We need a servo motor with a holding brake for the joints of our customer's small two-arm robot. Four go in each robot, and with spares that makes 10,000 a year. It has to give 18.8 W from 24 V, which is 0.06 N m at 3,000 rpm all day, and 0.18 N m for a second. Their drive supplies 1.7 A continuous and 5.5 A peak, and reads a resolver at 7 V, 10 kHz. With the power off, the shaft must hold 0.25 N m, also when the brake is worn, and rock no more than 1.5 degrees either way. The brake must still open when the 24 V sags by a tenth and the motor is hot.

The motor bolts to the arm with four M2.5 cap screws on a 33.5 mm circle, put in from behind with a straight key. It centres in a 27 mm H7 bore, 7 mm deep. The shaft is 5 mm h6, ends 21 mm ahead of the mounting face and carries a 20 g wave generator. The reducer's grease starts right there and must not leak out or reach the brake. Behind the face we have 95 mm of length inside a 42 mm round, loose leads aside. Keep it under 300 g with leads. It works indoors in air up to 40 °C; the arm carries heat away at 3 K/W, and no winding may pass 130 °C. Leads end in their two plugs: 2 x 3 ways at 3 mm pitch for power, brake and earth, and a 7-way at 1.25 mm for the resolver.

We're a small-motor maker, so use our own lines. Our winders lay wire with a 1 mm needle, and that won't change. People on the line can measure a motor and pick a loose part to suit, but nobody is going to machine one after it's closed.

---

**What the shaft has to do**

At 3,000 rpm (314 rad/s), 18.8 W is 0.06 N m. The largest torque while running is 0.18 N m, and the brake has to hold more than that with the power off. The wave generator weighs only 20 g, so torque, heat and room decide the design.

**A body the mounting screws can get past**

An M2.5 cap head is 4.5 mm across. On a 33.5 mm circle its inner edge is 14.5 mm from the axis, and the body must stay inside that wherever a screw goes in. I make the body square, with the screws over the middles of the flats. It is 28 mm across at the stator, and casting draft brings it to 28.6 mm at the flange, which leaves 0.2 mm beside each head. The flange is 37.5 mm round.

A tube round the stator would be the usual frame. With 1 mm walls in 28 mm it leaves a 26 mm stack. That takes 0.75 mm off the slots where they are widest, about 1.9 of the 6.6 mm² that each coil side has. So there is no tube: the 27.5 mm stack stays bare between a front and a rear housing. Four M2 screws in the corners, on a 32.5 mm circle, pull the housings together and pass 1.5 mm outside the stack.

Each housing holds the stack in a spigot 1.2 mm deep. At the middle of a flat its wall would be only 0.23 mm, so it is cut away there over 11.6 mm. A key on the sheets fills one of these gaps in both housings and takes the motor's torque.

**The brake at the front, on the flange**

Behind the stator, the brake's heat would have to cross the stack to reach the arm, and its magnet would sit beside the resolver. At the front it is screwed to the flange's floor.

The front bearing sits in the pilot and flange, 14.5 mm behind the middle of the wave generator. Behind the brake that overhang would be over 45 mm. The bearing is a sealed 696, so its seal also keeps grease off the brake. A 25 x 1 O-ring, squeezed by a fifth in a 25.4 mm groove, seals the pilot.

A pin dropping into a toothed wheel would be smaller than a friction brake. With twelve teeth, though, the shaft could turn 30 degrees before it catches, against the 1.5 allowed. A disc clamped by springs and released by a coil holds at any angle.

**Springs against magnet**

Six springs press with 6.3 N each (2.39 N/mm x 2.65 mm), 38 N in all. Only the disc's rim rubs, at a mean radius of 8.6 mm. Two faces hold 2 x 38 x 0.45 x 8.6 = 294 N mm, or 0.29 N m. One face would hold 0.15, less than the motor's peak.

The springs and screws stand in the middle of the magnet's outer pole, which is 3.4 mm wide and leaves 0.85 mm on each side of a spring bore. A wider pole would take room from the coil. The coil has 1,500 turns and 138 ohm, 183 when hot. At 21.6 V that is 177 ampere-turns. I estimate 41 N of pull across the worn gap of 0.14 mm, against 36.8 N of springs. The new gap is 0.06 mm, set by spacers ground to the measured plate and disc.

**A winding for 24 V and a 1 mm needle**

Nine teeth and ten poles give short coil ends, one coil to a tooth. Finished coils leave a 1.1 mm lane for the needle. What remains takes 32 turns of 0.4 mm wire.

With a 14 mm stack I estimate 0.0355 N m per ampere. At 1.7 A the iron's drag would leave 0.058 N m, before bearings and seal take their share. Stack and magnet are therefore 16 mm long, which gives 0.0406 N m per ampere and 0.069 N m at 1.7 A. The iron's drag, 0.8 W at 314 rad/s, takes 0.0025 of that and leaves 0.066. The length costs voltage: at the 5.5 A peak and 3,000 rpm, a phase needs about 4.2 V of back-EMF and 4.5 V of resistance drop, plus something for inductance. The bus gives 9.8 V.

Hot losses are 7.1 W in the copper (3 x 1.7² x 0.82 ohm), about 0.8 W in the iron and 3.2 W in the brake.

The magnet ring is 14 mm in a 14.6 mm bore. A 0.2 mm retaining sleeve would use two thirds of that 0.3 mm gap, so the ring is only bonded to its core, with a tough epoxy.

**Stack height and the bearings**

The stack is 44 sheets of 0.35 mm, 16 mm high within half a sheet. If the housings alone set the bearing preload, 0.18 mm of error would shift the wave washer's 5.5 N by about 2 N. The rear bearing, a 695, therefore slides in a through bore. Washer, shim and circlip go in from behind, and the shim is chosen on the closed motor. A second shim sets the resolver's rotor level with its stator.

The shaft is stainless 420, hardened and ground. A flat under the brake hub backs up the bond.

**Reading the angle**

The resolver is a bought size 08 unit, 20 mm across and 18 mm long. Four clamps hold it on the rear housing, so it can be turned to the magnet's zero before they are tightened.

**Made on a motor maker's lines**

Both housings are die cast in A380. Casting gives the drafted body, pockets and lead slots; seats, bores, faces, grooves and holes are then cut. In the rear housing, spigot, bearing seat and resolver recess are bored in one chucking, because their common axis keeps the small gaps even.

The sheets, 440,000 a year, come from a progressive die and are bonded by their own varnish. Brake body and hub are pressed and sintered, the two brake plates stamped and ground flat, the insulators and bobbin injection moulded. The disc is hot pressed with its teeth. Bearings, magnet, resolver, plugs and most screws are bought. The tie screws are headed here, since M2 x 35 is longer than stock.

**Leads past the key**

Three phase leads leave the rear housing and two brake leads the front one, each group through a slit rubber guide that clips on sideways. Sealant covers the guides, except for the power guide's pad, and stays within 1.5 mm of the flat, just under the path of a straight 2 mm key. The leads are another matter: the middle phase lead and both brake leads come out in the key's line and can't be bent clear of it. That one mounting screw needs an angled key, whose short arm fits ahead of the brake leads. A quarter turn away, the resolver's sleeve leaves across another screw's line, and has to fold aside within 2.3 mm of its sealant to let the key past. Earth starts at a lug on the rear face.

**Closing it, and opening it again**

The brake is built and potted on the bench, then slid over the hub in open view, turned until the teeth meet. The front bearing follows. This group goes into the front housing and is screwed down. The wound stator is lowered over the rotor, the rear bearing pressed on, and the rear housing closed with the tie screws. Washer, shims, circlip and resolver go in from behind, and the leads are sealed and plugged last.

The resolver's clamps can be reached with the motor closed. The preload shim can't be changed later, because the resolver's rotor is bonded to the shaft behind it and is wider than the shim's hole. A worn brake means breaking that bond and taking the motor apart.

**Check against the brief**

- 0.06 N m at 3,000 rpm on 1.7 A: to be tested. By calculation the iron's drag leaves 0.066, so 0.006 has to cover bearings, seal and any error in the torque constant, which is an estimate.
- 0.18 N m peak: to be tested. 5.5 A gives 0.22 before saturation.
- Holding 0.25 N m: 0.29 new and 0.285 worn, if friction is 0.45. It needs 0.40; to be tested.
- Rock: met, about 0.9 degree either way, 0.5 in the teeth and 0.4 in the plate on its spacers.
- Opening hot at 21.6 V: to be tested. About 11% in hand when worn.
- Windings under 130 °C: the motor's is estimated at 118 °C on 1.7 A, to be tested. From there, a second at 5.5 A leaves 67 J more in 14.4 g of copper. That is 12 K, which reaches the limit. 0.18 N m takes about 4.5 A before saturation, and 8 K. Before release, either the winding gets a better path for its heat, or the customer agrees to hold a hot motor's peak to 4.5 A; that is still open. The brake's winding is at about 103 °C if its 183 ohm is right, which a hot run must show. The rating does not hold for a motor lying unbolted in free air.
- Room: met, 87.1 mm behind the face and 37.5 mm round.
- Mass: met by calculation, about 267 g with leads.
- Mounting with a straight key: missed at one screw of the four, where phase and brake leads are in the way. Before the casting dies are released, both lead outlets must move sideways on their flat until the key passes beside the leads; the room left next to the tie screws has to be worked out, and the board's pads and the brake's pins may have to follow. At a second, folding the resolver's sleeve aside is to be tested. The screw heads overhang the flange's edge by 0.25 mm.
- Pilot, shaft and plugs: met. The pilot is 27 mm h7 and 6 mm long, for a bore 7 mm deep. The shaft is 5 mm h6 and ends 21 mm ahead of the face. The plugs have 2 x 3 ways at 3 mm and 7 at 1.25 mm.
- Resolver read at 7 V, 10 kHz: met, the bought unit is specified for both.
- Grease: the O-ring is a normal static seal. The bearing's seal alone guards the brake; to be tested.
- 1 mm needle: to be tested. The lane is 1.1 mm only if the turns lie close enough to fill 70% of their room.
- No machining after closing, only two shims to choose: met.

The unsleeved magnet is another risk. The core expands more than the ring when hot, and the bond has to prove itself in heat cycles.

The model doesn't yet have the moved lead outlets.

design.py (build123d, millimetres) builds the pieces and their assembly, and ends with product, the parts list, where each made piece names the folder of its shop programs. Its other words: bodies: what moves as one, the first standing still; joins: how the copies of a body hold; joints: a tree, each at 0 in the pose drawn; after: joints that move first; flexible: thin and springy; stops: copies that meet at the end of a range; springs: their two ends; cables: drawn only; order: each copy with the way it comes from, and how far; show: about six seconds of the product at work; beside: lies by the product; part_of: the larger machine; in_place: wound, tied or threaded where it sits; yearly: how many are made in a year; spec: the ratings, loads, sizes and flows of such a product; drives: what moves each axis; tools: tool points with their payload. Part 1 of 2:

FILE: design.py
"""Brushless servo motor with holding brake and resolver: 28 mm frame, 18.8 W, 24 V, 0.06 N m at 3000 rpm.

Each piece is built along its own z, which is the shaft's axis and points to the rear; its x points to the side where the leads leave.
Stations (_Z) count from the flange's mounting face.
"""

from math import atan, cos, degrees, dist, radians, sin, tan

from build123d import *


# Frame
SQUARE, CORNER_D, BLEND_R = 28, 36.8, 2  # across flats and corners, beside the stator; the blend between them
DRAFT = 0.5  # of the flats, degrees
CORE_DRAFT, CAST_R = 2, 0.8  # of cast pockets and notches
LEAD_IN, EDGE_BREAK = 0.3, 0.3
SPIGOT_DEPTH, SPIGOT_PLAY, SPIGOT_GAP = 1.2, 0.04, 11.6  # the spigot is cut away over each flat
TIE_PCD, TIE_ANGLE, TIE_SCREWS = 32.5, 45, 4
M2, M1_6 = (2, 0.4), (1.6, 0.35)  # diameter, pitch
M2_CLEAR, M1_6_CLEAR = 2.2, 1.8
TAP_RUN_OUT = 3  # pitches drilled beyond a thread

# Front housing
FRONT_L = 38
FLANGE_D, FLANGE_T = 37.5, 4
MOUNT_PCD, MOUNT_HOLE_D, MOUNT_HOLES = 33.5, 2.7, 4  # ISO 273 fine, for M2.5
PILOT_D, PILOT_L = 27, 6  # h7, for the reducer's bore
O_RING_BORE, O_RING_CORD = 25, 1
GROOVE_D, GROOVE_W, GROOVE_Z = 25.4, 1.5, -4.2  # radial seal, ISO 3601-2: a fifth of the cord is squeezed
RECESS_D, RECESS_Z = 24, -4
SHAFT_HOLE_D = 10
BRAKE_ROOM_D = 25.8
FLOOR_POCKET_PCD, FLOOR_POCKET_W, FLOOR_POCKET_DEPTH, FLOOR_POCKET_ARC = 20.7, 2.6, 4, 76  # even out the floor's thickness
TIE_THREAD_L = 6.2
BRAKE_SLOT_W, BRAKE_SLOT_Z = 5, 30.8  # under the lead guide

# Bearings: bore, outside, width, outside of the inner ring
FRONT_BEARING, FRONT_BEARING_Z = (6, 15, 5, 8.9), -3  # 696 with rubber seals
REAR_BEARING = (5, 13, 4, 7.6)  # 695
REAR_SEAT_PLAY = 0.01  # the rear bearing slides under its wave washer
WAVE_D, WAVE_BORE, WAVE_T, WAVE_GAP, WAVE_PRELOAD = 12.8, 10.4, 0.12, 0.8, 0.5  # 5.5 N; the shim behind it keeps this within 0.6
SHIM_T, RESOLVER_SHIM_D = 0.5, 8  # both shims are chosen on the closed motor, 0.2 to 0.8 in steps of 0.1, and take up the stack's height
SNAP_GROOVE_D, SNAP_GROOVE_W, SNAP_RING_D, SNAP_RING_T = 5.7, 0.8, 7.9, 0.7  # SW 6, one on each side of the front bearing
CIRCLIP_GROOVE_D, CIRCLIP_GROOVE_W, CIRCLIP_BORE, CIRCLIP_T = 13.6, 1.1, 10.6, 1  # DIN 472 13 x 1

# Stator: the stack is built to its height within half a sheet, varnish included; the count follows the strip's gauge, 41 to 48
STATOR_D, STACK_L = 27.5, 16
SHEET_T, SHEET_BOND = 0.35, 0.01  # the strip's coat and bonding varnish, between two sheets
SHEETS = round(STACK_L / (SHEET_T + SHEET_BOND))
SHEET_PITCH = (STACK_L - SHEET_T) / (SHEETS - 1)
STACK_Z = FRONT_L - SPIGOT_DEPTH
STACK_END_Z = STACK_Z + STACK_L
KEY_OUT, KEY_PLAY, KEY_R = 13.9, 0.1, 0.2  # a key on the far side fills that gap of both spigots: it clocks stack and housings and takes the torque
TEETH, STATOR_BORE, TOOTH_W, SLOT_MOUTH = 9, 14.6, 1.8, 1.5  # three neighbouring teeth make a phase
TOOTH_PITCH = 360 / TEETH
SHOE_BACK, SLOT_BOTTOM = 7.9, 12  # from the axis, along a tooth and along a slot
SLOT_CORNER_R, SHOE_R = 1, 0.2
PEG_PCD, PEG_HOLE_D, PEG_D, PEG_L, PEGS = 24.5, 0.8, 0.7, 1.2, 3  # one in each phase, where the root is as wide as the tooth beside it
LINER_T, LINER_EDGE = 0.125, 8.05
INSULATOR_D, INSULATOR_BORE, INSULATOR_T, INSULATOR_H, INSULATOR_R = 25.3, 23.7, 0.8, 3.6, 0.2
BOARD_SEAT_H = 5.2  # the rear insulator's rim: lead ends, clipped to 0.8 under the board, stay 1 clear of the coils
CHEEK_H, CHEEK_BACK, CHEEK_FACE, POST_FACE = 2.4, 8.1, 7.3, 6.2  # the cheeks that hold the coils off the rotor
COIL_FROM, COIL_TO, NEEDLE_LANE = 8.15, 11.8, 1.1  # a 1 mm needle passes between finished coils; 32 turns fill 70% of a side's 6.6 mm2
WIRE_D = 0.43  # over the enamel
PIN_D, PIN_L, PIN_HOLE_D, PIN_FOOT, PIN_OUT, PIN_ASIDE = 0.6, 5.6, 0.68, 1, 7.3, 1
ROTOR_RELIEF = 0.7  # the pins' posts overhang the magnet's end by this gap
BOARD_D, BOARD_BORE, BOARD_T, BOARD_PIN_HOLE_D = 24.4, 12.4, 0.8, 0.85
LEAD_PAD_OUT, LEAD_PAD_PITCH, LEAD_HOLE_D = 10.5, 1.9, 0.9
BOARD_Z = STACK_END_Z + BOARD_SEAT_H

# Rear housing; its depths count from its front face
REAR_Z, REAR_L = STACK_END_Z - SPIGOT_DEPTH, 19
REAR_END_Z = REAR_Z + REAR_L
NOTCH_DEPTH, NOTCH_R = 3.5, 2.8
POCKET_D, POCKET_DEPTH, POCKET_DRAFT, POCKET_R = 25.8, 13, 1, 1
BOSS_D, BOSS_DEPTH, CIRCLIP_DEPTH = 17, 10, 16.7  # the bearing's seat runs through, so washer and shim go in from behind
POWER_SLOT_W, POWER_SLOT_DEPTH = 7, 12.7  # under the lead guide
CIRCLIP_Z = REAR_Z + CIRCLIP_DEPTH - CIRCLIP_T
REAR_BEARING_Z = CIRCLIP_Z - SHIM_T - WAVE_GAP - REAR_BEARING[2]
CLAMP_PCD, CLAMP_ANGLE, CLAMPS, EARTH_ANGLE = 24.6, -22.5, 4, 22.5
CLAMP_THREAD_L = 3.8

# Resolver, size 08; its places count from its front face
RESOLVER_D, RESOLVER_L = 20, 18
RESOLVER_BORE, RESOLVER_RIM, RESOLVER_GROOVE_D, RESOLVER_GROOVE_W = 4, 1.6, 18.6, 1.1
RESOLVER_PLAY, RIM_PROUD = 0.02, 0.1  # each clamp stands on its heel and on the rim, whatever the rim's tolerance
RESOLVER_Z = REAR_END_Z - RESOLVER_RIM + RIM_PROUD
RESOLVER_INSIDE_D, RESOLVER_GAP_D, RESOLVER_SLEEVE_D = 18.4, (11, 11.4), 5.6
RESOLVER_CORES, TRANSFORMER = (5.6, 9.4), (13, 17.2)  # from, to
RESOLVER_ROTOR_AT = 0.5
RESOLVER_MOUTHS, RESOLVER_LEADS_AT = (15, 12), 10  # its front and rear openings, and its lead outlet
CLAMP_NOSE, CLAMP_HEEL, CLAMP_W, CLAMP_T = 2.9, 2.2, 5, 0.8
CLAMP_RISE = RIM_PROUD / (CLAMP_PCD / 2 + CLAMP_HEEL - RESOLVER_D / 2)
CLAMP_TOP_Z = REAR_END_Z + CLAMP_T + CLAMP_HEEL * CLAMP_RISE + 0.01

# Shaft and rotor
OUTPUT_D, OUTPUT_END_Z, OUTPUT_ROOT_Z = 5, -21, -4.3  # h6
JOURNAL_PRESS = 0.005  # k5
COLLAR_D, NECK_D = 8.5, 6.4
SEAT_D, SEAT_PRESS, KNURL_L = 7, 0.01, 5  # the ground length centres the core, a straight knurl next to the collar drives it
HUB_SEAT_D, HUB_FLAT, HUB_BOND = 7.3, 3.2, 0.08  # the flat, from the axis, takes the brake's torque
CORE_LIP_D, CORE_LIP_T = 11.6, 0.8  # the magnet's stop
TAIL_PLAY, TAIL_END_Z = 0.02, 86  # bond line under the resolver's rotor
CENTRE_HOLE_D = 1.6
MAGNET_D, MAGNET_BORE = 14, 11  # ten poles; air gap 0.3
BOND_LINE = 0.12  # on the diameter; a tough epoxy with spacer beads, cured at 80 C

# Brake: spring applied, 0.29 N m, released by 24 V
BRAKE_D, BRAKE_L, BRAKE_BORE, BRAKE_PCD = 25.4, 20, 6.4, 22  # screws and springs stand in the middle of the outer pole
NOSE_BORE, NOSE_RELIEF, NOSE_PLAY = 12.4, 1.3, 0.04  # play round and along: the nose centres the body and keeps the front bearing in
POLE_D, COIL_ROOM_D, COIL_ROOM_DEPTH = 12.8, 18.6, 17.3
BRAKE_SETS, BRAKE_MOUNT_ANGLE, SPRING_ASIDE, SPACER_ANGLE = 3, 40, 20, 80  # a spring stands on each side of each mounting screw
SPRING_ANGLES = [BRAKE_MOUNT_ANGLE + k * 360 / BRAKE_SETS + side * SPRING_ASIDE for k in range(BRAKE_SETS) for side in (-1, 1)]
BRAKE_MOUNT_THREAD_L, SPACER_THREAD_L = 5.6, 4.6
AIR_GAP, PLATE_T, DISC_T, COVER_T = 0.06, 1.9, 3, 1.4  # spacers are ground to suit plate and disc, for a new gap within 0.01; it may wear to 0.14
PLATE_D, PLATE_BORE, COVER_BORE = 25, 6.8, 14
DISC_D, FRICTION_BORE, DISC_RELIEF = 18.6, 15.8, 0.15  # only the rim rubs
SPACER_D, SPACER_BORE, SPACER_PLAY, HEAD_NOTCH_W = 2.8, 1.7, 0.15, 3.3
LEAD_NOTCH_W, LEAD_NOTCH_OUT = 4.4, 9.4
SPACER_L = AIR_GAP + PLATE_T + DISC_T
SPRING_D, SPRING_WIRE, SPRING_COILS, SPRING_FITTED, SPRING_FREE, SPRING_HOLE_D = 1.5, 0.3, 20, 8, 10.65, 1.7
BOBBIN_BORE, BOBBIN_D, BOBBIN_L, BOBBIN_WALL, BOBBIN_R = 12.9, 18.4, 15.5, 0.6, 0.3
WINDING_D, TAPE_T, POTTING_SUNK = 18, 0.1, 0.2  # tape and 0.2 of resin lie between winding and iron
BLOCK_W, BLOCK_OUT, BLOCK_T, BLOCK_R, BLOCK_PLAY, BLOCK_PIN_DEPTH = 3.8, 11.6, 1.4, 1, 0.1, 1  # the bobbin's terminal block, in a closed pocket of the outer pole
WIRE_SLOT_W, WIRE_END_D, WIRE_END_OUT = 0.7, 0.2, 7.7  # the winding's ends are twisted threefold, and come up through the flange beside the block
PIN_SLEEVE_D, PIN_SLEEVE_L = 1.6, 5
HUB_TEETH, HUB_ROOT_D, HUB_TIP_D, HUB_FLANKS, HUB_L = 10, 11.3, 13, (10.5, 6), 5
HUB_PLAY, HUB_TIP_PLAY = 0.05, 0.12
HUB_CLEAR = 0.8  # from the pressure plate; tolerances and wear take 0.6 of it at worst
POLE_FACE_Z = FLANGE_T + BRAKE_L
PLATE_Z = POLE_FACE_Z + AIR_GAP
DISC_Z = PLATE_Z + PLATE_T
COVER_Z = DISC_Z + DISC_T
HUB_Z = DISC_Z + HUB_CLEAR

# Screws: thread, head diameter, head height, length
TIE_SCREW, TIE_SHANK_D, TIE_ROLLED_L = (2, 3.8, 1.4, 35), 1.74, 9  # longer than stock screws; its shank stays at the thread's blank size
CLAMP_SCREW = EARTH_SCREW = (2, 4, 1.6, 4)  # ISO 7045
BRAKE_SCREW = (1.6, 3, 1.6, 10)  # ISO 4762
BRAKE_MOUNT_SCREW = (1.6, 3, 1.6, 25)  # ISO 4762
LOCK_WASHER_D, LOCK_WASHER_T = 4.4, 0.5  # DIN 127

# Lead guides, and the beads of sealant over them: half outlines (station, half width), and rows (height, share of the outline) of their crowns
BRAKE_BEAD = [(25.8, 0), (27, 2.7), (30.5, 4.5), (35, 4.7), (37.5, 3.5), (38.2, 0)]
POWER_BEAD = [(51.8, 0), (51.3, 3.2), (51.2, 5.4), (53.5, 5.8), (58.5, 5.9), (63.5, 5.9), (66.2, 4.4), (66.8, 0)]
POWER_MOUND = [(58, 0), (58.6, 3.4), (61.5, 5), (64.5, 4.7), (66, 2.8), (66.3, 0)]
DOME = [(0, 1), (0.35, 0.95), (0.65, 0.8), (0.87, 0.56), (1, 0.2)]
CUSHION = [(0, 1), (0.4, 0.98), (0.75, 0.92), (1, 0.8)]
BRAKE_BEAD_H, POWER_BEAD_H, POWER_MOUND_H = 1.4, 1.2, 1.5
GROMMET_Z, GROMMET_L, GROMMET_W, GROMMET_H = 56, 6, 8.4, 1.3
LIP_T, LIP_OVER = 0.9, 1
LEAD_SLANT, LEAD_BEND_R, LEAD_WEB, LEAD_SLIT = 60, 3.9, 0.5, 0.8  # each lead is clipped sideways into its hole, through a slit

# Labels
LABEL_L, LABEL_W, LABEL_T, LABEL_R, LABEL_Z = 23, 16, 0.1, 0.5, 19.7
RESOLVER_LABEL = (6.5, 16.4, -10, -190)  # from, to, first and last angle

# Leads and what hangs on them; places on the floor are (x, y) and a heading
PHASE_D, BRAKE_LEAD_D, SIGNAL_D = 1.3, 1.2, 0.7
BRAKE_LEAD_OUT = 10.8
LUG_T, LUG_D, LUG_REACH, LUG_ANGLE, LUG_BARREL_D, LUG_BARREL = 0.5, 4.2, 3.8, 50, 2.2, (4, 8)
LUG_SLEEVE_D, LUG_SLEEVE_L = 3.1, 10
TIE_AT, TIE_HEADING, BUNDLE_R = (101, -13.4, 6.4), 22, 1.4
POWER_PLUG, POWER_PITCH, POWER_PLUG_AT, POWER_PLUG_HEADING = (17.5, 11, 7.4), 3, (61.5, 60.5), -25
SIGNAL_PLUG, SIGNAL_PITCH, SIGNAL_PLUG_AT, SIGNAL_PLUG_HEADING = (5.4, 10.2, 3), 1.25, (-8.4, -43), 22
SIGNAL_WAYS = (3, 2, 1, 0, -2, -3)  # one of the seven places is empty, as a key
POWER_CONTACT, SIGNAL_CONTACT = (0.64, 2.5, 8, 1.9, 14), (0.45, 0.3, 2.6, 0.9, 4.6)  # pin, its tip and root, barrel, its end
SLEEVE_W, SLEEVE_H, SLEEVE_WALL = 5.1, 2.4, 0.3
SLEEVE_TURN_R, SLEEVE_RISE_R, SLEEVE_BOND = 6, 4, 0.05  # under the resolver
OUTLET_BEAD_H, OUTLET_BEAD_WALL, OUTLET_BEAD_TAPER = 3.3, 0.9, 8  # the sealant round the sleeve, where it leaves the resolver
SLEEVE_PATH = [((2.3, -40.6), 18), ((19, -34.7), 22), ((53.5, -19.5), 24)]
O_RING_AT = (39.2, -58.4)
AXIS_HEIGHT = FLANGE_D / 2


def slope(angle):
    return tan(radians(angle))


def polar(r, angle):
    return r * cos(radians(angle)), r * sin(radians(angle))


def level(heading):
    return (*polar(1, heading), 0)


def turned_by(x, y, angle):
    c, s = polar(1, angle)
    return x * c - y * s, x * s + y * c


def on_circle(pcd, count, first=0):
    return [polar(pcd / 2, first + k * 360 / count) for k in range(count)]


def half_section(points):
    """The sketch of a turned shape, from (radius, z) points."""
    with BuildSketch(Plane.XZ) as section:
        Polygon(*points, align=None)
    return section.sketch


def outline(corners):
    """The sketch of a polygon of (x, y, corner radius)."""
    with BuildSketch() as shape:
        Polygon(*[corner[:2] for corner in corners], align=None)
        for radius in sorted({r for _, _, r in corners if r}):
            points = shape.vertices()
            fillet([min(points, key=lambda v: dist((v.X, v.Y), (x, y))) for x, y, r in corners if r == radius], radius)
    face = shape.face()
    return Sketch([face if face.normal_at().Z > 0 else -face])


def ring(outside, bore, length, z=0):
    with BuildPart() as part:
        with BuildSketch(Plane.XY.offset(z)):
            Circle(outside / 2)
            Circle(bore / 2, mode=Mode.SUBTRACT)
        extrude(amount=length)
    return part.part


def drill_depth(thread, length):
    """To the point of the tap drill."""
    d, pitch = thread
    return length + TAP_RUN_OUT * pitch + (d - pitch) / 2 / slope(70)


def tapped_hole(thread, length):
    """What drill and tap take out, from z = 0 downward."""
    d, pitch = thread
    core = (d - pitch) / 2
    with BuildPart() as hole:
        revolve(half_section([(0, 0), (d / 2, 0), (d / 2, -length), (core, -length), (core, -length - TAP_RUN_OUT * pitch), (0, -drill_depth(thread, length))]), Axis.Z)
    return hole.part


# Housings

def barrel(length, extra=0):
    """The square body with bevelled, blended corners, narrowing from z = 0 by its draft; extra widens it there."""
    with BuildPart() as body:
        with BuildSketch() as square:
            Rectangle(SQUARE + 2 * extra, SQUARE + 2 * extra)
            Circle(CORNER_D / 2 + extra, mode=Mode.INTERSECT)
            fillet(square.vertices(), BLEND_R + extra)
        extrude(amount=length, taper=DRAFT)
    return body.part


def lead_slot(width, closed_z, open_z, start=9, reach=7):
    """A cast slot through the +x wall, round at closed_z and widening toward open_z."""
    way = 1 if open_z > closed_z else -1
    mouth = width / 2 + abs(open_z - closed_z) * slope(POCKET_DRAFT)
    with BuildPart() as slot:
        with BuildSketch(Plane.YZ.offset(start)):
            add(outline([(-width / 2, closed_z, 1.5), (width / 2, closed_z, 1.5), (mouth, open_z + way * 2, 0), (-mouth, open_z + way * 2, 0)]))
        extrude(amount=reach)
    return slot.part


def spigot_gaps(face_z, way):
    """Takes the spigot's thin wall away over the four flats, along way from a housing's face, and breaks the lugs' edges."""
    side = [(SPIGOT_GAP / 2 + EDGE_BREAK, face_z), (SPIGOT_GAP / 2, face_z + way * EDGE_BREAK), (SPIGOT_GAP / 2, face_z + way * SPIGOT_DEPTH)]
    with BuildPart() as gaps:
        with BuildSketch(Plane.XZ, Plane.YZ):
            Polygon(*side, *[(-x, z) for x, z in reversed(side)], align=None)
        extrude(amount=FLANGE_D / 2, both=True)
    return gaps.part


def floor_pockets(over=0):
    """The cored pockets between the brake's three screws, from over above the floor."""
    with BuildPart() as pockets:
        with BuildSketch(Plane.XY.offset(FLANGE_T + over)):
            for k in range(BRAKE_SETS):
                start = BRAKE_MOUNT_ANGLE + (k + 0.5) * 360 / BRAKE_SETS - FLOOR_POCKET_ARC / 2
                SlotArc(Edge.make_circle(FLOOR_POCKET_PCD / 2, start_angle=start, end_angle=start + FLOOR_POCKET_ARC), FLOOR_POCKET_W + 2 * over * slope(2 * CORE_DRAFT))
        extrude(amount=FLOOR_POCKET_DEPTH + over, dir=(0, 0, -1), taper=2 * CORE_DRAFT)
        fillet(pockets.edges().group_by(Axis.Z)[0], CAST_R)
    return pockets.part


FRONT_OUTSIDE = [(PILOT_D / 2 - LEAD_IN, -PILOT_L), (PILOT_D / 2, -PILOT_L + 2 * LEAD_IN), (PILOT_D / 2, 0), (FLANGE_D / 2 - LEAD_IN, 0), (FLANGE_D / 2, LEAD_IN), (FLANGE_D / 2, FLANGE_T)]
FRONT_RECESS = [(RECESS_D / 2 + LEAD_IN, -PILOT_L), (RECESS_D / 2, -PILOT_L + LEAD_IN), (RECESS_D / 2, RECESS_Z), (SHAFT_HOLE_D / 2, RECESS_Z)]
TIE_HOLES = on_circle(TIE_PCD, TIE_SCREWS, TIE_ANGLE)
SPIGOT_R = (STATOR_D + SPIGOT_PLAY) / 2
FRONT_BORE = [(SPIGOT_R + LEAD_IN, FRONT_L), (SPIGOT_R, FRONT_L - LEAD_IN), (SPIGOT_R, STACK_Z), (BRAKE_ROOM_D / 2, STACK_Z), (BRAKE_ROOM_D / 2, FLANGE_T),
              (FRONT_BEARING[1] / 2 + LEAD_IN, FLANGE_T), (FRONT_BEARING[1] / 2, FLANGE_T - LEAD_IN), (FRONT_BEARING[1] / 2, FRONT_BEARING_Z), (SHAFT_HOLE_D / 2, FRONT_BEARING_Z), (SHAFT_HOLE_D / 2, RECESS_Z)]


def make_front_housing():
    with BuildPart() as housing:
        revolve(half_section([(0, RECESS_Z), *FRONT_RECESS[-2::-1], *FRONT_OUTSIDE, (0, FLANGE_T)]), Axis.Z)
        with Locations((0, 0, FLANGE_T)):
            add(barrel(FRONT_L - FLANGE_T, (FRONT_L - FLANGE_T) * slope(DRAFT)))
        chamfer(housing.edges().group_by(Axis.Z)[-1], EDGE_BREAK)
        revolve(half_section([(0, FRONT_L), *FRONT_BORE, (0, RECESS_Z)]), Axis.Z, mode=Mode.SUBTRACT)
        add(ring(PILOT_D + 1, GROOVE_D, GROOVE_W, GROOVE_Z), mode=Mode.SUBTRACT)
        add(floor_pockets(), mode=Mode.SUBTRACT)
        add(lead_slot(BRAKE_SLOT_W, BRAKE_SLOT_Z, FRONT_L), mode=Mode.SUBTRACT)
        add(spigot_gaps(FRONT_L, -1), mode=Mode.SUBTRACT)
        with PolarLocations(MOUNT_PCD / 2, MOUNT_HOLES):
            Hole(MOUNT_HOLE_D / 2)
        with Locations((0, 0, FRONT_L)), PolarLocations(TIE_PCD / 2, TIE_SCREWS, TIE_ANGLE):
            add(tapped_hole(M2, TIE_THREAD_L), mode=Mode.SUBTRACT)
        with Locations((0, 0, FLANGE_T)), PolarLocations(BRAKE_PCD / 2, BRAKE_SETS, BRAKE_MOUNT_ANGLE):
            add(tapped_hole(M1_6, BRAKE_MOUNT_THREAD_L), mode=Mode.SUBTRACT)
    return housing.part


def screw_notches(over=0):
    """The four cast corner notches for the tie screws' heads, up to over beyond the rear face."""
    side = polar(TIE_PCD / 2, TIE_ANGLE)[0] - NOTCH_R
    with BuildPart() as notches:
        with BuildSketch(Plane.XY.offset(REAR_L - NOTCH_DEPTH)):
            with PolarLocations(0, TIE_SCREWS), Locations((side, side)):
                RectangleRounded(12, 12, NOTCH_R, align=(Align.MIN, Align.MIN))
        extrude(amount=NOTCH_DEPTH + over, taper=-CORE_DRAFT)
    return notches.part


def pocket_radius(depth):
    return POCKET_D / 2 - (depth - SPIGOT_DEPTH) * slope(POCKET_DRAFT)


REAR_POCKET = [(pocket_radius(POCKET_DEPTH), POCKET_DEPTH, POCKET_R), (BOSS_D / 2 + (POCKET_DEPTH - BOSS_DEPTH) * slope(2 * CORE_DRAFT), POCKET_DEPTH, POCKET_R), (BOSS_D / 2, BOSS_DEPTH, 0)]
REAR_SEAT_R = (REAR_BEARING[1] + REAR_SEAT_PLAY) / 2
RECESS_DEPTH = RESOLVER_Z - REAR_Z
REAR_SPIGOT = [(SPIGOT_R + LEAD_IN, 0), (SPIGOT_R, LEAD_IN), (SPIGOT_R, SPIGOT_DEPTH), (POCKET_D / 2, SPIGOT_DEPTH)]
REAR_SEAT = [(REAR_SEAT_R + LEAD_IN, BOSS_DEPTH), (REAR_SEAT_R, BOSS_DEPTH + LEAD_IN), (REAR_SEAT_R, RECESS_DEPTH)]
REAR_RECESS = [(RESOLVER_D / 2 + LEAD_IN, REAR_L), (RESOLVER_D / 2, REAR_L - LEAD_IN), (RESOLVER_D / 2, RECESS_DEPTH)]
REAR_TAPS = [CLAMP_ANGLE + k * 360 / CLAMPS for k in range(CLAMPS)] + [EARTH_ANGLE]


def make_rear_housing():
    room = [(r, z, 0) for r, z in [(0, 0), *REAR_SPIGOT]] + REAR_POCKET + [(r, z, 0) for r, z in [*REAR_SEAT, *REAR_RECESS[::-1], (0, REAR_L)]]
    with BuildPart() as housing:
        add(barrel(REAR_L))
        chamfer(housing.edges().group_by(Axis.Z)[0], EDGE_BREAK)
        revolve(Plane.XZ * outline(room), Axis.Z, mode=Mode.SUBTRACT)
        add(ring(CIRCLIP_GROOVE_D, REAR_BEARING[0], CIRCLIP_GROOVE_W, CIRCLIP_DEPTH - CIRCLIP_GROOVE_W), mode=Mode.SUBTRACT)
        add(screw_notches(), mode=Mode.SUBTRACT)
        add(lead_slot(POWER_SLOT_W, POWER_SLOT_DEPTH, 0), mode=Mode.SUBTRACT)
        add(spigot_gaps(0, 1), mode=Mode.SUBTRACT)
        with PolarLocations(TIE_PCD / 2, TIE_SCREWS, TIE_ANGLE):
            Hole(M2_CLEAR / 2)
        with Locations(*[(*polar(CLAMP_PCD / 2, angle), REAR_L) for angle in REAR_TAPS]):
            add(tapped_hole(M2, CLAMP_THREAD_L), mode=Mode.SUBTRACT)
    return housing.part


# Stator

def slot_corners(inset=0, shoe=SHOE_BACK, shoe_r=SHOE_R):
    """A slot about +x, as (x, y, corner radius), open toward the axis; inset is what the insulation takes."""
    half, side, bottom = TOOTH_PITCH / 2, TOOTH_W / 2 + inset, SLOT_BOTTOM - inset
    tip = (shoe - SLOT_MOUTH / 2 * sin(radians(half))) / cos(radians(half))
    corner = (bottom, side / cos(radians(half)) - bottom * slope(half), SLOT_CORNER_R - inset)
    flank = [(POST_FACE - 0.5, -SLOT_MOUTH / 2, 0), (tip, -SLOT_MOUTH / 2, shoe_r), (*turned_by(shoe, side, -half), shoe_r), corner]
    return flank + [(x, -y, r) for x, y, r in reversed(flank)]


KEY_W = SPIGOT_GAP - KEY_PLAY


def make_lamination():
    with BuildPart() as sheet:
        with BuildSketch() as blank:
            Circle(STATOR_D / 2)
            Rectangle(KEY_OUT, KEY_W, align=(Align.MAX, Align.CENTER))
            fillet(blank.vertices().filter_by_position(Axis.X, -KEY_OUT, -STATOR_BORE / 2), KEY_R)
            Circle(STATOR_BORE / 2, mode=Mode.SUBTRACT)
            with PolarLocations(0, TEETH, TOOTH_PITCH / 2):
                add(outline(slot_corners()), mode=Mode.SUBTRACT)
            with PolarLocations(PEG_PCD / 2, PEGS):
                Circle(PEG_HOLE_D / 2, mode=Mode.SUBTRACT)
        extrude(amount=SHEET_T)
    return sheet.part


def liner_corners(inset):
    edge = (*turned_by(LINER_EDGE, TOOTH_W / 2 + inset, -TOOTH_PITCH / 2), 0)
    return [edge, *slot_corners(inset)[3:5], (edge[0], -edge[1], 0)]


def make_slot_liner():
    with BuildPart() as liner:
        extrude(outline(liner_corners(0) + liner_corners(LINER_T)[::-1]), amount=STACK_L)
    return liner.part


def nonagon(apothem):
    """The corners of the polygon whose sides lie square to the teeth."""
    return [polar(apothem / cos(radians(TOOTH_PITCH / 2)), (k + 0.5) * TOOTH_PITCH) for k in range(TEETH)]


def insulator(face, height):
    """An end insulator that lies on z = 0, with a rim of that height, and its cheeks beginning face from the axis."""
    with BuildPart() as part:
        Cone(INSULATOR_D / 2, INSULATOR_D / 2 - height * slope(DRAFT), height, align=(Align.CENTER, Align.CENTER, Align.MIN))
        with BuildSketch(Plane.XY.offset(INSULATOR_T)):
            Circle(INSULATOR_BORE / 2)
        extrude(amount=height, taper=-DRAFT, mode=Mode.SUBTRACT)
        with BuildSketch():
            Polygon(*nonagon(CHEEK_BACK), align=None)
        extrude(amount=CHEEK_H)
        fillet(part.edges().filter_by_position(Axis.Z, INSULATOR_T, INSULATOR_T).filter_by(Plane.XY), INSULATOR_R)
        with BuildSketch():
            Polygon(*nonagon(face), align=None)
            with PolarLocations(0, TEETH, TOOTH_PITCH / 2):
                add(outline(slot_corners(LINER_T, CHEEK_BACK, 0)))
            Circle(COIL_TO, mode=Mode.INTERSECT)
        extrude(amount=CHEEK_H, mode=Mode.SUBTRACT)
        with BuildSketch():
            with PolarLocations(PEG_PCD / 2, PEGS):
                Circle(PEG_D / 2)
        extrude(amount=-PEG_L)
    return part.part


def make_front_insulator():
    return insulator(CHEEK_FACE, INSULATOR_H)


PINS = [turned_by(PIN_OUT, side * PIN_ASIDE, k * TOOTH_PITCH) for k in range(TEETH) for side in (-1, 1)]  # start and end of each coil
LEAD_PADS = [(LEAD_PAD_OUT, k * LEAD_PAD_PITCH) for k in (-1, 0, 1)]


def make_rear_insulator():
    with BuildPart() as part:
        add(insulator(POST_FACE, BOARD_SEAT_H))
        with BuildSketch(Plane.XY.offset(PIN_FOOT)):
            with Locations(*PINS):
                Circle(PIN_HOLE_D / 2)
        extrude(amount=CHEEK_H, mode=Mode.SUBTRACT)
        Cylinder(STATOR_BORE / 2, 2 * ROTOR_RELIEF, mode=Mode.SUBTRACT)
    return part.part


def coil_build(out):
    """How thick the winding lies on its tooth, that far from the axis, up to the needle's lane."""
    return out * slope(TOOTH_PITCH / 2) - NEEDLE_LANE / 2 / cos(radians(TOOTH_PITCH / 2)) - TOOTH_W / 2 - LINER_T


def make_coil():
    """32 turns round the tooth on +x, with both ends wrapped on their pins."""
    wide, high, wrap_z = TOOTH_W + 2 * LINER_T, STACK_L + 2 * INSULATOR_T, STACK_L + CHEEK_H
    with BuildPart() as coil:
        for out in (COIL_FROM, SLOT_BOTTOM):
            with BuildSketch(Plane.YZ.offset(out)), Locations((0, STACK_L / 2)):
                RectangleRounded(wide + 2 * coil_build(out), high + 2 * coil_build(out), coil_build(out))
        loft()
        Cylinder(COIL_TO, 4 * STACK_L, rotation=(0, 0, 180), mode=Mode.INTERSECT)
        with BuildSketch(Plane.XY.offset(-INSULATOR_T)):  # the insulated tooth
            Rectangle(STATOR_D, 2 * wide, align=(Align.MIN, Align.CENTER))
            with PolarLocations(0, 2, -TOOTH_PITCH / 2, 2 * TOOTH_PITCH):
                add(outline(slot_corners(LINER_T)), mode=Mode.SUBTRACT)
        extrude(amount=high, mode=Mode.SUBTRACT)
        with BuildSketch(Plane.YZ.offset(PIN_OUT + PIN_D / 2 + 0.1)), Locations(*[(side * PIN_ASIDE, wrap_z + 0.6 * WIRE_D) for side in (-1, 1)]):
            Circle(WIRE_D / 2)
        extrude(amount=COIL_TO - PIN_OUT - 2 * PIN_D)
        with Locations(*[(*pin, wrap_z) for pin in PINS[:2]]):
            add(ring(PIN_D + 2 * WIRE_D, PIN_D, 2 * WIRE_D))
    return coil.part


def make_terminal_pin():
    with BuildPart() as pin:
        Cylinder(PIN_D / 2, PIN_L, align=(Align.CENTER, Align.CENTER, Align.MIN))
    return pin.part


def make_connection_board():
    with BuildPart() as board:
        with BuildSketch():
            Circle(BOARD_D / 2)
            Circle(BOARD_BORE / 2, mode=Mode.SUBTRACT)
            with Locations(*PINS):
                Circle(BOARD_PIN_HOLE_D / 2, mode=Mode.SUBTRACT)
            with Locations(*LEAD_PADS):
                Circle(LEAD_HOLE_D / 2, mode=Mode.SUBTRACT)
        extrude(amount=BOARD_T)
    return board.part


# Rotor

FRONT_BEARING_END_Z, REAR_JOURNAL_END_Z = FRONT_BEARING_Z + FRONT_BEARING[2], RESOLVER_Z + RESOLVER_ROTOR_AT - SHIM_T
SNAP_RINGS_Z = [FRONT_BEARING_Z - SNAP_RING_T, FRONT_BEARING_END_Z]
SNAP_GROOVES_Z = [z + SNAP_RING_T - SNAP_GROOVE_W for z in SNAP_RINGS_Z]
# diameter, from, to; each step toward the collar is a shoulder for what goes on from that end
FRONT_STEPS = [(OUTPUT_D, OUTPUT_END_Z, OUTPUT_ROOT_Z), (FRONT_BEARING[0] + JOURNAL_PRESS, OUTPUT_ROOT_Z, HUB_Z), (HUB_SEAT_D, HUB_Z, HUB_Z + HUB_L), (COLLAR_D, HUB_Z + HUB_L, STACK_Z)]
REAR_STEPS = [(RESOLVER_BORE - TAIL_PLAY, TAIL_END_Z, REAR_JOURNAL_END_Z), (REAR_BEARING[0] + JOURNAL_PRESS, REAR_JOURNAL_END_Z, REAR_BEARING_Z), (NECK_D, REAR_BEARING_Z, STACK_END_Z + CORE_LIP_T),
              (SEAT_D + SEAT_PRESS, STACK_END_Z + CORE_LIP_T, STACK_Z), (COLLAR_D, STACK_Z, HUB_Z + HUB_L)]


def shaft_contour(steps):
    """(radius, z) from one end of the shaft to the collar, with a lead-in at each step."""
    points, before = [], 0
    for d, start, end in steps:
        way, edge = 1 if end > start else -1, LEAD_IN if not before else min(0.15, (d - before) / 2)
        points += [(d / 2 - edge, start)] * (edge < (d - before) / 2) + [(d / 2, start + way * max(edge, 0.2)), (d / 2, end)]
        before = d
    return points[:-1]


def make_shaft():
    centre = CENTRE_HOLE_D / 2 / slope(30)
    with BuildPart() as shaft:
        revolve(half_section([(0, OUTPUT_END_Z + centre), (CENTRE_HOLE_D / 2, OUTPUT_END_Z), *shaft_contour(FRONT_STEPS), *shaft_contour(REAR_STEPS)[::-1],
                              (CENTRE_HOLE_D / 2, TAIL_END_Z), (0, TAIL_END_Z - centre)]), Axis.Z)
        for z in SNAP_GROOVES_Z:
            add(ring(COLLAR_D, SNAP_GROOVE_D, SNAP_GROOVE_W, z), mode=Mode.SUBTRACT)
        with Locations((HUB_FLAT, 0, HUB_Z)):
            Box(COLLAR_D, COLLAR_D, HUB_L, align=(Align.MIN, Align.CENTER, Align.MIN), mode=Mode.SUBTRACT)
    return shaft.part


CORE_D, CORE_L = MAGNET_BORE - BOND_LINE, STACK_L + CORE_LIP_T
CORE_OUTSIDE = [(CORE_D / 2 - LEAD_IN, 0), (CORE_D / 2, LEAD_IN), (CORE_D / 2, STACK_L), (CORE_LIP_D / 2, STACK_L), (CORE_LIP_D / 2, CORE_L)]


def make_rotor_core():
    with BuildPart() as core:
        revolve(half_section([*CORE_OUTSIDE, (SEAT_D / 2, CORE_L), (SEAT_D / 2, LEAD_IN), (SEAT_D / 2 + LEAD_IN, 0)]), Axis.Z)
    return core.part


def make_ring_magnet():
    with BuildPart() as magnet:
        add(ring(MAGNET_D, MAGNET_BORE, STACK_L))
        chamfer(magnet.edges().filter_by(GeomType.CIRCLE), 0.2)
    return magnet.part


def make_inner_ring(bearing):
    bore, _, width, land = bearing
    with BuildPart() as inner:
        add(ring(land, bore, width))
        chamfer(inner.edges().filter_by(GeomType.CIRCLE).group_by(SortBy.RADIUS)[0], 0.2)
    return inner.part


def make_outer_ring(bearing):
    """With its balls and seals."""
    _, outside, width, land = bearing
    with BuildPart() as outer:
        add(ring(outside, land + 0.1, width))
        chamfer(outer.edges().filter_by(GeomType.CIRCLE).group_by(SortBy.RADIUS)[-1], 0.2)
        with Locations((0, 0, 0), (0, 0, width)):
            Cylinder(outside / 2 - 1, 0.6, mode=Mode.SUBTRACT)
    return outer.part


def make_snap_ring():
    with BuildPart() as clip:
        add(ring(SNAP_RING_D, SNAP_GROOVE_D, SNAP_RING_T))
        with Locations((0, -SNAP_RING_D / 2)):
            Box(1.2, 3, 3, mode=Mode.SUBTRACT)
    return clip.part


def make_circlip():
    """With its two eyes for the pliers."""
    eyes = [polar(CIRCLIP_BORE / 2 - 0.3, side * 24) for side in (-1, 1)]
    with BuildPart() as clip:
        with BuildSketch():
            Circle(CIRCLIP_GROOVE_D / 2)
            Circle(CIRCLIP_BORE / 2, mode=Mode.SUBTRACT)
            Rectangle(CIRCLIP_GROOVE_D, 3, align=(Align.MIN, Align.CENTER), mode=Mode.SUBTRACT)
            with Locations(*eyes):
                Circle(1.1)
                Circle(0.6, mode=Mode.SUBTRACT)
        extrude(amount=CIRCLIP_T)
    return clip.part


def make_preload_shim():
    return ring(WAVE_D, WAVE_BORE, SHIM_T)


def make_resolver_shim():
    return ring(RESOLVER_SHIM_D, RESOLVER_BORE + 0.05, SHIM_T)


def make_wave_washer():
    """Three waves, at their free height."""
    rise = (WAVE_GAP + WAVE_PRELOAD - WAVE_T) / 2
    rims = [Edge.make_spline([(*polar(d / 2, a), (WAVE_GAP - WAVE_T) / 2 + rise * cos(radians(3 * a))) for a in range(0, 360, 10)], periodic=True, parameters=list(range(37))) for d in (WAVE_BORE, WAVE_D)]
    with BuildPart() as washer:
        add(Solid.extrude(Face.make_surface_from_curves(*rims), (0, 0, WAVE_T)))
    return washer.part


# Brake

NOSE_L, NOSE_R = FLANGE_T - FRONT_BEARING_END_Z - NOSE_PLAY, (FRONT_BEARING[1] - NOSE_PLAY) / 2
BRAKE_OUTSIDE = [(NOSE_R - LEAD_IN, -NOSE_L), (NOSE_R, LEAD_IN - NOSE_L), (NOSE_R, 0), (BRAKE_D / 2 - LEAD_IN, 0), (BRAKE_D / 2, LEAD_IN), (BRAKE_D / 2, BRAKE_L)]
BRAKE_INSIDE = [(NOSE_BORE / 2, -NOSE_L), (NOSE_BORE / 2, NOSE_RELIEF - NOSE_L), (BRAKE_BORE / 2 + LEAD_IN, NOSE_RELIEF - NOSE_L), (BRAKE_BORE / 2, NOSE_RELIEF - NOSE_L + LEAD_IN), (BRAKE_BORE / 2, BRAKE_L)]
# from the floor of the coil room
FLANGE_UNDER = BOBBIN_L - BOBBIN_WALL
BLOCK_TOP, POTTING_TOP = FLANGE_UNDER + BLOCK_T, COIL_ROOM_DEPTH - POTTING_SUNK
BLOCK_POCKET_DEPTH = COIL_ROOM_DEPTH - FLANGE_UNDER + BLOCK_PLAY
BRAKE_PINS = [(BRAKE_LEAD_OUT, side * (BRAKE_LEAD_D + LEAD_WEB) / 2) for side in (-1, 1)]
BRAKE_PIN_FOOT, WIRE_SLOT_ASIDE = BLOCK_TOP - BLOCK_PIN_DEPTH, (BLOCK_W + WIRE_SLOT_W) / 2
SPRING_HOLES = [polar(BRAKE_PCD / 2, angle) for angle in SPRING_ANGLES]


def block_corners(play=0):
    """The terminal block from above, or with play its pocket."""
    side = [(WINDING_D / 2 - 0.6, BLOCK_W / 2 + play, 0), (BLOCK_OUT + play, BLOCK_W / 2 + play, BLOCK_R + play)]
    return [(x, -y, r) for x, y, r in side] + side[::-1]


def coil_room():
    """The ring between the poles and the terminal block's pocket, which the outer pole closes all round."""
    with BuildPart() as room:
        add(ring(COIL_ROOM_D, POLE_D, COIL_ROOM_DEPTH))
        with BuildSketch(Plane.XY.offset(COIL_ROOM_DEPTH)):
            add(outline(block_corners(BLOCK_PLAY)))
        extrude(amount=-BLOCK_POCKET_DEPTH)
    return room.part


def make_brake_body():
    with BuildPart() as body:
        revolve(half_section(BRAKE_OUTSIDE + BRAKE_INSIDE[::-1]), Axis.Z)
        with Locations((0, 0, BRAKE_L - COIL_ROOM_DEPTH)):
            add(coil_room(), mode=Mode.SUBTRACT)
        with PolarLocations(BRAKE_PCD / 2, BRAKE_SETS, BRAKE_MOUNT_ANGLE):
            Hole(M1_6_CLEAR / 2)
        with Locations((0, 0, BRAKE_L)), Locations(*SPRING_HOLES):
            Hole(SPRING_HOLE_D / 2, SPRING_FITTED - AIR_GAP)
        with Locations((0, 0, BRAKE_L)), PolarLocations(BRAKE_PCD / 2, BRAKE_SETS, SPACER_ANGLE):
            add(tapped_hole(M1_6, SPACER_THREAD_L), mode=Mode.SUBTRACT)
    return body.part


BOBBIN_TUBE_R = BOBBIN_BORE / 2 + BOBBIN_L * slope(DRAFT) + BOBBIN_WALL
BOBBIN_ROOT = BOBBIN_WALL + (BOBBIN_D / 2 - BOBBIN_TUBE_R) * slope(CORE_DRAFT)
WINDING_ROOM = [(BOBBIN_D / 2, BOBBIN_WALL, 0), (BOBBIN_TUBE_R, BOBBIN_ROOT, BOBBIN_R), (BOBBIN_TUBE_R, BOBBIN_L - BOBBIN_ROOT, BOBBIN_R), (BOBBIN_D / 2, FLANGE_UNDER, 0)]
BOBBIN_HOLE = [(BOBBIN_BORE / 2 + BOBBIN_L * slope(DRAFT), 0), (BOBBIN_BORE / 2, BOBBIN_L)]


def block_pin_holes():
    with BuildPart() as holes:
        with BuildSketch(Plane.XY.offset(BRAKE_PIN_FOOT)), Locations(*BRAKE_PINS):
            Circle(PIN_HOLE_D / 2)
        extrude(amount=BLOCK_PIN_DEPTH)
    return holes.part


def make_brake_bobbin():
    """A spool, with the terminal block and two wire slots on its upper flange."""
    with BuildPart() as bobbin:
        revolve(Plane.XZ * outline([(*BOBBIN_HOLE[0], 0), (BOBBIN_D / 2, 0, 0), *WINDING_ROOM, (BOBBIN_D / 2, BOBBIN_L, 0), (*BOBBIN_HOLE[1], 0)]), Axis.Z)
        with BuildSketch(Plane.XY.offset(FLANGE_UNDER)):
            add(outline(block_corners()))
        extrude(amount=BLOCK_T)
        with Locations(*[(BOBBIN_TUBE_R, side * WIRE_SLOT_ASIDE, BOBBIN_L) for side in (-1, 1)]):
            Box(BOBBIN_D, WIRE_SLOT_W, 2 * BLOCK_T, align=(Align.MIN, Align.CENTER, Align.CENTER), mode=Mode.SUBTRACT)
        add(block_pin_holes(), mode=Mode.SUBTRACT)
    return bobbin.part


def between_flanges(outside, bore):
    with BuildPart() as layer:
        revolve(Plane.XZ * outline(WINDING_ROOM), Axis.Z)
        add(ring(outside, bore, BOBBIN_L), mode=Mode.INTERSECT)
    return layer.part


def wire_ends():
    """Each rises through its slot, crosses the block and is wrapped on its pin."""
    with BuildPart() as ends:
        for (x, y), side in zip(BRAKE_PINS, (-1, 1)):
            rise, z = (WIRE_END_OUT, side * WIRE_SLOT_ASIDE), BLOCK_TOP + WIRE_END_D
            with BuildLine() as path:
                FilletPolyline((*rise, FLANGE_UNDER - 0.5), (*rise, z), (x, y + side * (PIN_D + WIRE_END_D) / 2, z), radius=2 * WIRE_END_D)
            with BuildSketch(Plane.XY.offset(FLANGE_UNDER - 0.5)), Locations(rise):
                Circle(WIRE_END_D / 2)
            sweep(path=path.line)
        with Locations(*[(*pin, BLOCK_TOP) for pin in BRAKE_PINS]):
            add(ring(PIN_D + 3 * WIRE_END_D, PIN_D - WIRE_END_D, 2 * WIRE_END_D))
        with BuildSketch(Plane.XY.offset(BLOCK_TOP)), Locations(*BRAKE_PINS):
            Circle(PIN_D / 2)
        extrude(amount=BLOCK_T, mode=Mode.SUBTRACT)
    return ends.part


def make_brake_coil():
    """1500 turns."""
    with BuildPart() as coil:
        add(between_flanges(WINDING_D, POLE_D))
        add(wire_ends())
    return coil.part


def make_coil_tape():
    return between_flanges(WINDING_D + 2 * TAPE_T, WINDING_D)


def make_brake_potting():
    """Fills the coil room round the taped coil, and buries the block, the wire's ends and the pins' feet."""
    with BuildPart() as potting:
        add(coil_room())
        split(bisect_by=Plane.XY.offset(POTTING_TOP), keep=Keep.BOTTOM)
        revolve(half_section([(0, 0), (BOBBIN_D / 2, 0), (BOBBIN_D / 2, BOBBIN_ROOT), (WINDING_D / 2 + TAPE_T, BOBBIN_ROOT), (WINDING_D / 2 + TAPE_T, FLANGE_UNDER),
                              (BOBBIN_D / 2, FLANGE_UNDER), (BOBBIN_D / 2, BOBBIN_L), (0, BOBBIN_L)]), Axis.Z, mode=Mode.SUBTRACT)
        with BuildSketch(Plane.XY.offset(FLANGE_UNDER)):
            add(outline(block_corners()))
        extrude(amount=BLOCK_T, mode=Mode.SUBTRACT)
        with Locations(*[(*pin, BRAKE_PIN_FOOT) for pin in BRAKE_PINS]):
            add(make_terminal_pin(), mode=Mode.SUBTRACT)
        add(wire_ends(), mode=Mode.SUBTRACT)
    return potting.part


def make_pin_sleeve():
    """Shrunk over the soldered lap of a brake lead on its pin."""
    pin_end = BRAKE_PIN_FOOT + PIN_L - POTTING_TOP
    with BuildPart() as sleeve:
        revolve(half_section([(PIN_D / 2, 0), (PIN_SLEEVE_D / 2, 0), (PIN_SLEEVE_D / 2, PIN_SLEEVE_L), (BRAKE_LEAD_D / 2, PIN_SLEEVE_L), (BRAKE_LEAD_D / 2, pin_end - 2), (PIN_D / 2, pin_end - 2.5)]), Axis.Z)
    return sleeve.part


def make_brake_spring():
    return ring(SPRING_D, SPRING_D - 2 * SPRING_WIRE, SPRING_FITTED)


LEAD_NOTCH = [(x, side * LEAD_NOTCH_W / 2, 1) for x, side in ((LEAD_NOTCH_OUT, -1), (PLATE_D / 2 + 1.5, -1), (PLATE_D / 2 + 1.5, 1), (LEAD_NOTCH_OUT, 1))]


def plate_notches(spacer_notch):
    """(angle, width) of the round notches: for the heads of the body's screws, and at the spacers."""
    turns = [k * 360 / BRAKE_SETS for k in range(BRAKE_SETS)]
    return [*[(BRAKE_MOUNT_ANGLE + a, HEAD_NOTCH_W) for a in turns], *[(SPACER_ANGLE + a, spacer_notch) for a in turns]]


def brake_plate(bore, thickness, spacer_notch):
    with BuildPart() as plate:
        with BuildSketch():
            Circle(PLATE_D / 2)
            Circle(bore / 2, mode=Mode.SUBTRACT)
            add(outline(LEAD_NOTCH), mode=Mode.SUBTRACT)
            for angle, width in plate_notches(spacer_notch):
                SlotCenterPoint(polar(BRAKE_PCD / 2 + 2, angle), polar(BRAKE_PCD / 2, angle), width, mode=Mode.SUBTRACT)
        extrude(amount=thickness)
    return plate.part

def make_pressure_plate():
    return brake_plate(PLATE_BORE, PLATE_T, SPACER_D + SPACER_PLAY)


def make_cover_plate():
    return brake_plate(COVER_BORE, COVER_T, M1_6_CLEAR)


def hub_corners(play=0, tip_play=0):
    """The hub's ten teeth as (x, y, corner radius), widened by play on the flanks and by tip_play over tips and roots."""
    root, tip = [Vector(*polar(d / 2, flank)) for d, flank in zip((HUB_ROOT_D, HUB_TIP_D), HUB_FLANKS)]
    along = (tip - root).normalized()
    shift = along * tip_play + Vector(-along.Y, along.X) * play
    flank = [((corner + shift).X, (corner + shift).Y, r) for corner, r in ((root, 0.35), (tip, 0.3))]
    tooth = [(x, -y, r) for x, y, r in flank] + flank[::-1]
    return [(*turned_by(x, y, k * 360 / HUB_TEETH), r) for k in range(HUB_TEETH) for x, y, r in tooth]


HUB_LEAD = [(HUB_ROOT_D / 2 + 0.3, 0), (HUB_TIP_D / 2 - 0.25, LEAD_IN), (HUB_TIP_D, LEAD_IN), (HUB_TIP_D, 0)]
HUB_MOUTH = [(0, HUB_L), (HUB_SEAT_D / 2 + 0.5, HUB_L), (HUB_SEAT_D / 2 + 0.2, HUB_L - LEAD_IN), (0, HUB_L - LEAD_IN)]


def hub_bore():
    with BuildSketch() as bore:
        Circle((HUB_SEAT_D + HUB_BOND) / 2)
        with Locations((HUB_FLAT + HUB_BOND / 2, 0)):
            Rectangle(HUB_SEAT_D, HUB_SEAT_D, align=(Align.MIN, Align.CENTER), mode=Mode.SUBTRACT)
    return bore.sketch


def make_brake_hub():
    with BuildPart() as hub:
        extrude(outline(hub_corners()), amount=HUB_L)
        extrude(hub_bore(), amount=HUB_L, mode=Mode.SUBTRACT)
        for lead_in in (HUB_LEAD, HUB_MOUTH):
            revolve(half_section(lead_in), Axis.Z, mode=Mode.SUBTRACT)
    return hub.part


def friction_disc(stock=0):
    """With stock on both friction faces; the teeth open out toward the rear, where the hub comes in."""
    web = [(0, DISC_RELIEF), (FRICTION_BORE / 2 - DISC_RELIEF, DISC_RELIEF), (FRICTION_BORE / 2 + stock, -stock), (DISC_D / 2, -stock)]
    with BuildPart() as disc:
        revolve(half_section(web + [(r, DISC_T - z) for r, z in reversed(web)]), Axis.Z)
        extrude(outline(hub_corners(HUB_PLAY, HUB_TIP_PLAY)), amount=DISC_T, mode=Mode.SUBTRACT)
        for under, wider in ((LEAD_IN, 0), (0, LEAD_IN)):
            with BuildSketch(Plane.XY.offset(DISC_T - DISC_RELIEF - under)):
                add(outline(hub_corners(HUB_PLAY + wider, HUB_TIP_PLAY + wider)))
        loft(ruled=True, mode=Mode.SUBTRACT)
    return disc.part


def make_friction_disc():
    return friction_disc()


def make_brake_spacer():
    return ring(SPACER_D, SPACER_BORE, SPACER_L)


# Resolver

def make_resolver_case():
    r, groove, inside = (RESOLVER_D - RESOLVER_PLAY) / 2, RESOLVER_GROOVE_D / 2, RESOLVER_INSIDE_D / 2
    back, (front_mouth, rear_mouth) = RESOLVER_RIM + RESOLVER_GROOVE_W, [d / 2 for d in RESOLVER_MOUTHS]
    with BuildPart() as case:
        revolve(half_section([(front_mouth, 0), (r - LEAD_IN, 0), (r, LEAD_IN), (r, RESOLVER_RIM), (groove, RESOLVER_RIM), (groove, back), (r, back), (r, RESOLVER_L - LEAD_IN), (r - LEAD_IN, RESOLVER_L),
                              (rear_mouth, RESOLVER_L), (rear_mouth, TRANSFORMER[1]), (inside, TRANSFORMER[1]), (inside, back + 0.6), (front_mouth, back + 0.6)]), Axis.Z)
        with BuildSketch(Plane.XZ), Locations((0, RESOLVER_LEADS_AT)):
            SlotOverall(SLEEVE_W + SLEEVE_BOND, SLEEVE_H + SLEEVE_BOND, rotation=90)
        extrude(amount=-RESOLVER_D, mode=Mode.SUBTRACT)
    return case.part


def make_resolver_stator():
    """Its stack, the heads of the sine and cosine windings, and the lead terminals behind them."""
    gap, inside, (front, back) = RESOLVER_GAP_D[1] / 2, RESOLVER_INSIDE_D / 2, RESOLVER_CORES
    with BuildPart() as stator:
        revolve(half_section([(gap, front), (gap + 0.6, front), (gap + 0.6, front - 2), (inside - 1, front - 2), (inside - 1, front), (inside, front), (inside, TRANSFORMER[0] - 0.4),
                              (inside - 1, TRANSFORMER[0] - 0.4), (inside - 1, back + 2), (gap + 0.6, back + 2), (gap + 0.6, back), (gap, back)]), Axis.Z)
    return stator.part


def make_resolver_rotor():
    """Its sleeve, its stack and the heads of the field winding."""
    bore, sleeve, gap, (front, back) = RESOLVER_BORE / 2, RESOLVER_SLEEVE_D / 2, RESOLVER_GAP_D[0] / 2, RESOLVER_CORES
    start = RESOLVER_ROTOR_AT
    with BuildPart() as rotor:
        revolve(half_section([(bore, start + 0.2), (bore + 0.2, start), (sleeve, start), (sleeve, front - 1.8), (gap - 0.7, front - 1.8), (gap - 0.7, front), (gap, front), (gap, back), (gap - 0.7, back),
                              (gap - 0.7, back + 1.8), (sleeve, back + 1.8), (sleeve, TRANSFORMER[1]), (bore, TRANSFORMER[1])]), Axis.Z)
    return rotor.part


def transformer_half(outside, bore, open_to):
    """A ring core of the rotary transformer, with its winding sunk in the face at the air gap."""
    length = TRANSFORMER[1] - TRANSFORMER[0]
    with BuildPart() as half:
        add(ring(outside, bore, length))
        add(ring(open_to + 0.8, open_to - 0.8, length - 1.8, 0.9), mode=Mode.SUBTRACT)
    return half.part


def make_transformer_stator():
    return transformer_half(RESOLVER_INSIDE_D, RESOLVER_GAP_D[1], RESOLVER_GAP_D[1])


def make_transformer_rotor():
    return transformer_half(RESOLVER_GAP_D[0], RESOLVER_SLEEVE_D, RESOLVER_GAP_D[0])


def make_resolver_label():
    start, end, first, last = RESOLVER_LABEL
    r = (RESOLVER_D - RESOLVER_PLAY) / 2
    with BuildPart() as label:
        revolve(half_section([(r, start), (r + LABEL_T, start), (r + LABEL_T, end), (r, end)]).rotate(Axis.Z, last), Axis.Z, first - last)
    return label.part


CLAMP_CORNERS = [(-CLAMP_NOSE, -CLAMP_W / 2, 2.4), (CLAMP_HEEL, -CLAMP_W / 2, 1.5), (CLAMP_HEEL, CLAMP_W / 2, 1.5), (-CLAMP_NOSE, CLAMP_W / 2, 2.4)]


def make_resolver_clamp():
    """Its round nose lies in the resolver's groove."""
    with BuildPart() as clamp:
        extrude(outline(CLAMP_CORNERS), amount=CLAMP_T)
        Hole(M2_CLEAR / 2)
    return clamp.part


# Lead guides and label

def flat_of(z, way):
    """The plane of a housing's +x flat, which is SQUARE / 2 out at station z and falls off along way; its x runs with the stations."""
    along = Vector(-way * slope(DRAFT), 0, 1)
    return Plane(Vector(SQUARE / 2, 0, z) - along * z, x_dir=along, z_dir=(1, 0, way * slope(DRAFT)))


def bead_outline(half_outline, share=1):
    points = half_outline + [(z, -w) for z, w in half_outline[-2:0:-1]]
    middle = (half_outline[0][0] + half_outline[-1][0]) / 2
    with BuildSketch() as shape:
        with BuildLine():
            Spline(*[(middle + (z - middle) * share, w * share) for z, w in points], periodic=True)
        make_face()
    return shape.sketch


def crown(half_outline, height, rows, on):
    """A smooth bead of that outline and height."""
    with BuildPart() as bead:
        for rise, share in rows:
            with BuildSketch(on.offset(rise * height)):
                add(bead_outline(half_outline, share))
        loft()
    return bead.part


def lead_way(start_z, out):
    """Where a lead that runs rearward, out from the axis, has turned to the slant of its guide: (out, station)."""
    return out + LEAD_BEND_R * (1 - cos(radians(LEAD_SLANT))), start_z + LEAD_BEND_R * sin(radians(LEAD_SLANT))


BRAKE_WAY, POWER_WAY = lead_way(COVER_Z, BRAKE_LEAD_OUT), lead_way(BOARD_Z + BOARD_T, LEAD_PAD_OUT)
SLANT = (sin(radians(LEAD_SLANT)), 0, cos(radians(LEAD_SLANT)))


def lead_passage(way, d, leads, slit=0):
    """The slanted holes for so many leads side by side; with slit 1 or -1, each is open toward the rear or the front."""
    with BuildPart() as passage:
        with BuildSketch(Plane((way[0], 0, way[1]), x_dir=(0, 1, 0), z_dir=SLANT).offset(-3)):
            with GridLocations(d + LEAD_WEB, 0, leads, 1):
                Circle(d / 2)
                if slit:
                    Rectangle(LEAD_SLIT, 3, align=(Align.CENTER, Align.MIN if slit > 0 else Align.MAX))
        extrude(amount=14)
    return passage.part


BRAKE_PASSAGE, POWER_PASSAGE = (BRAKE_WAY, BRAKE_LEAD_D, 2), (POWER_WAY, PHASE_D, 3)
FRONT_FLAT, REAR_FLAT = flat_of(FRONT_L, 1), flat_of(REAR_Z, 1)


def guide_root(width, closed_z, open_z, lip, bore_r, flat):
    """The neck that fills a housing's slot up to its flat, and the lip that hooks behind its wall, over the stations lip."""
    with BuildPart() as root:
        add(lead_slot(width, closed_z, open_z))
        split(bisect_by=flat, keep=Keep.BOTTOM)
        with BuildSketch(Plane.XY.offset(STACK_Z)):
            Circle(STATOR_D)
        extrude(amount=STACK_L, mode=Mode.SUBTRACT)
        Cylinder(bore_r, 4 * REAR_END_Z, mode=Mode.SUBTRACT)
        with BuildSketch(Plane.XY.offset(lip[0])):
            Circle(bore_r)
            Circle(bore_r - LIP_T, mode=Mode.SUBTRACT)
            Rectangle(SQUARE, width + 2 * LIP_OVER, align=(Align.MIN, Align.CENTER), mode=Mode.INTERSECT)
        extrude(amount=lip[1] - lip[0])
    return root.part


def brake_guide_body():
    return guide_root(BRAKE_SLOT_W, BRAKE_SLOT_Z, FRONT_L, (BRAKE_SLOT_Z, STACK_Z - INSULATOR_H - 0.2), BRAKE_ROOM_D / 2, FRONT_FLAT)


def make_brake_lead_guide():
    with BuildPart() as guide:
        add(brake_guide_body())
        add(lead_passage(*BRAKE_PASSAGE, slit=-1), mode=Mode.SUBTRACT)
    return guide.part
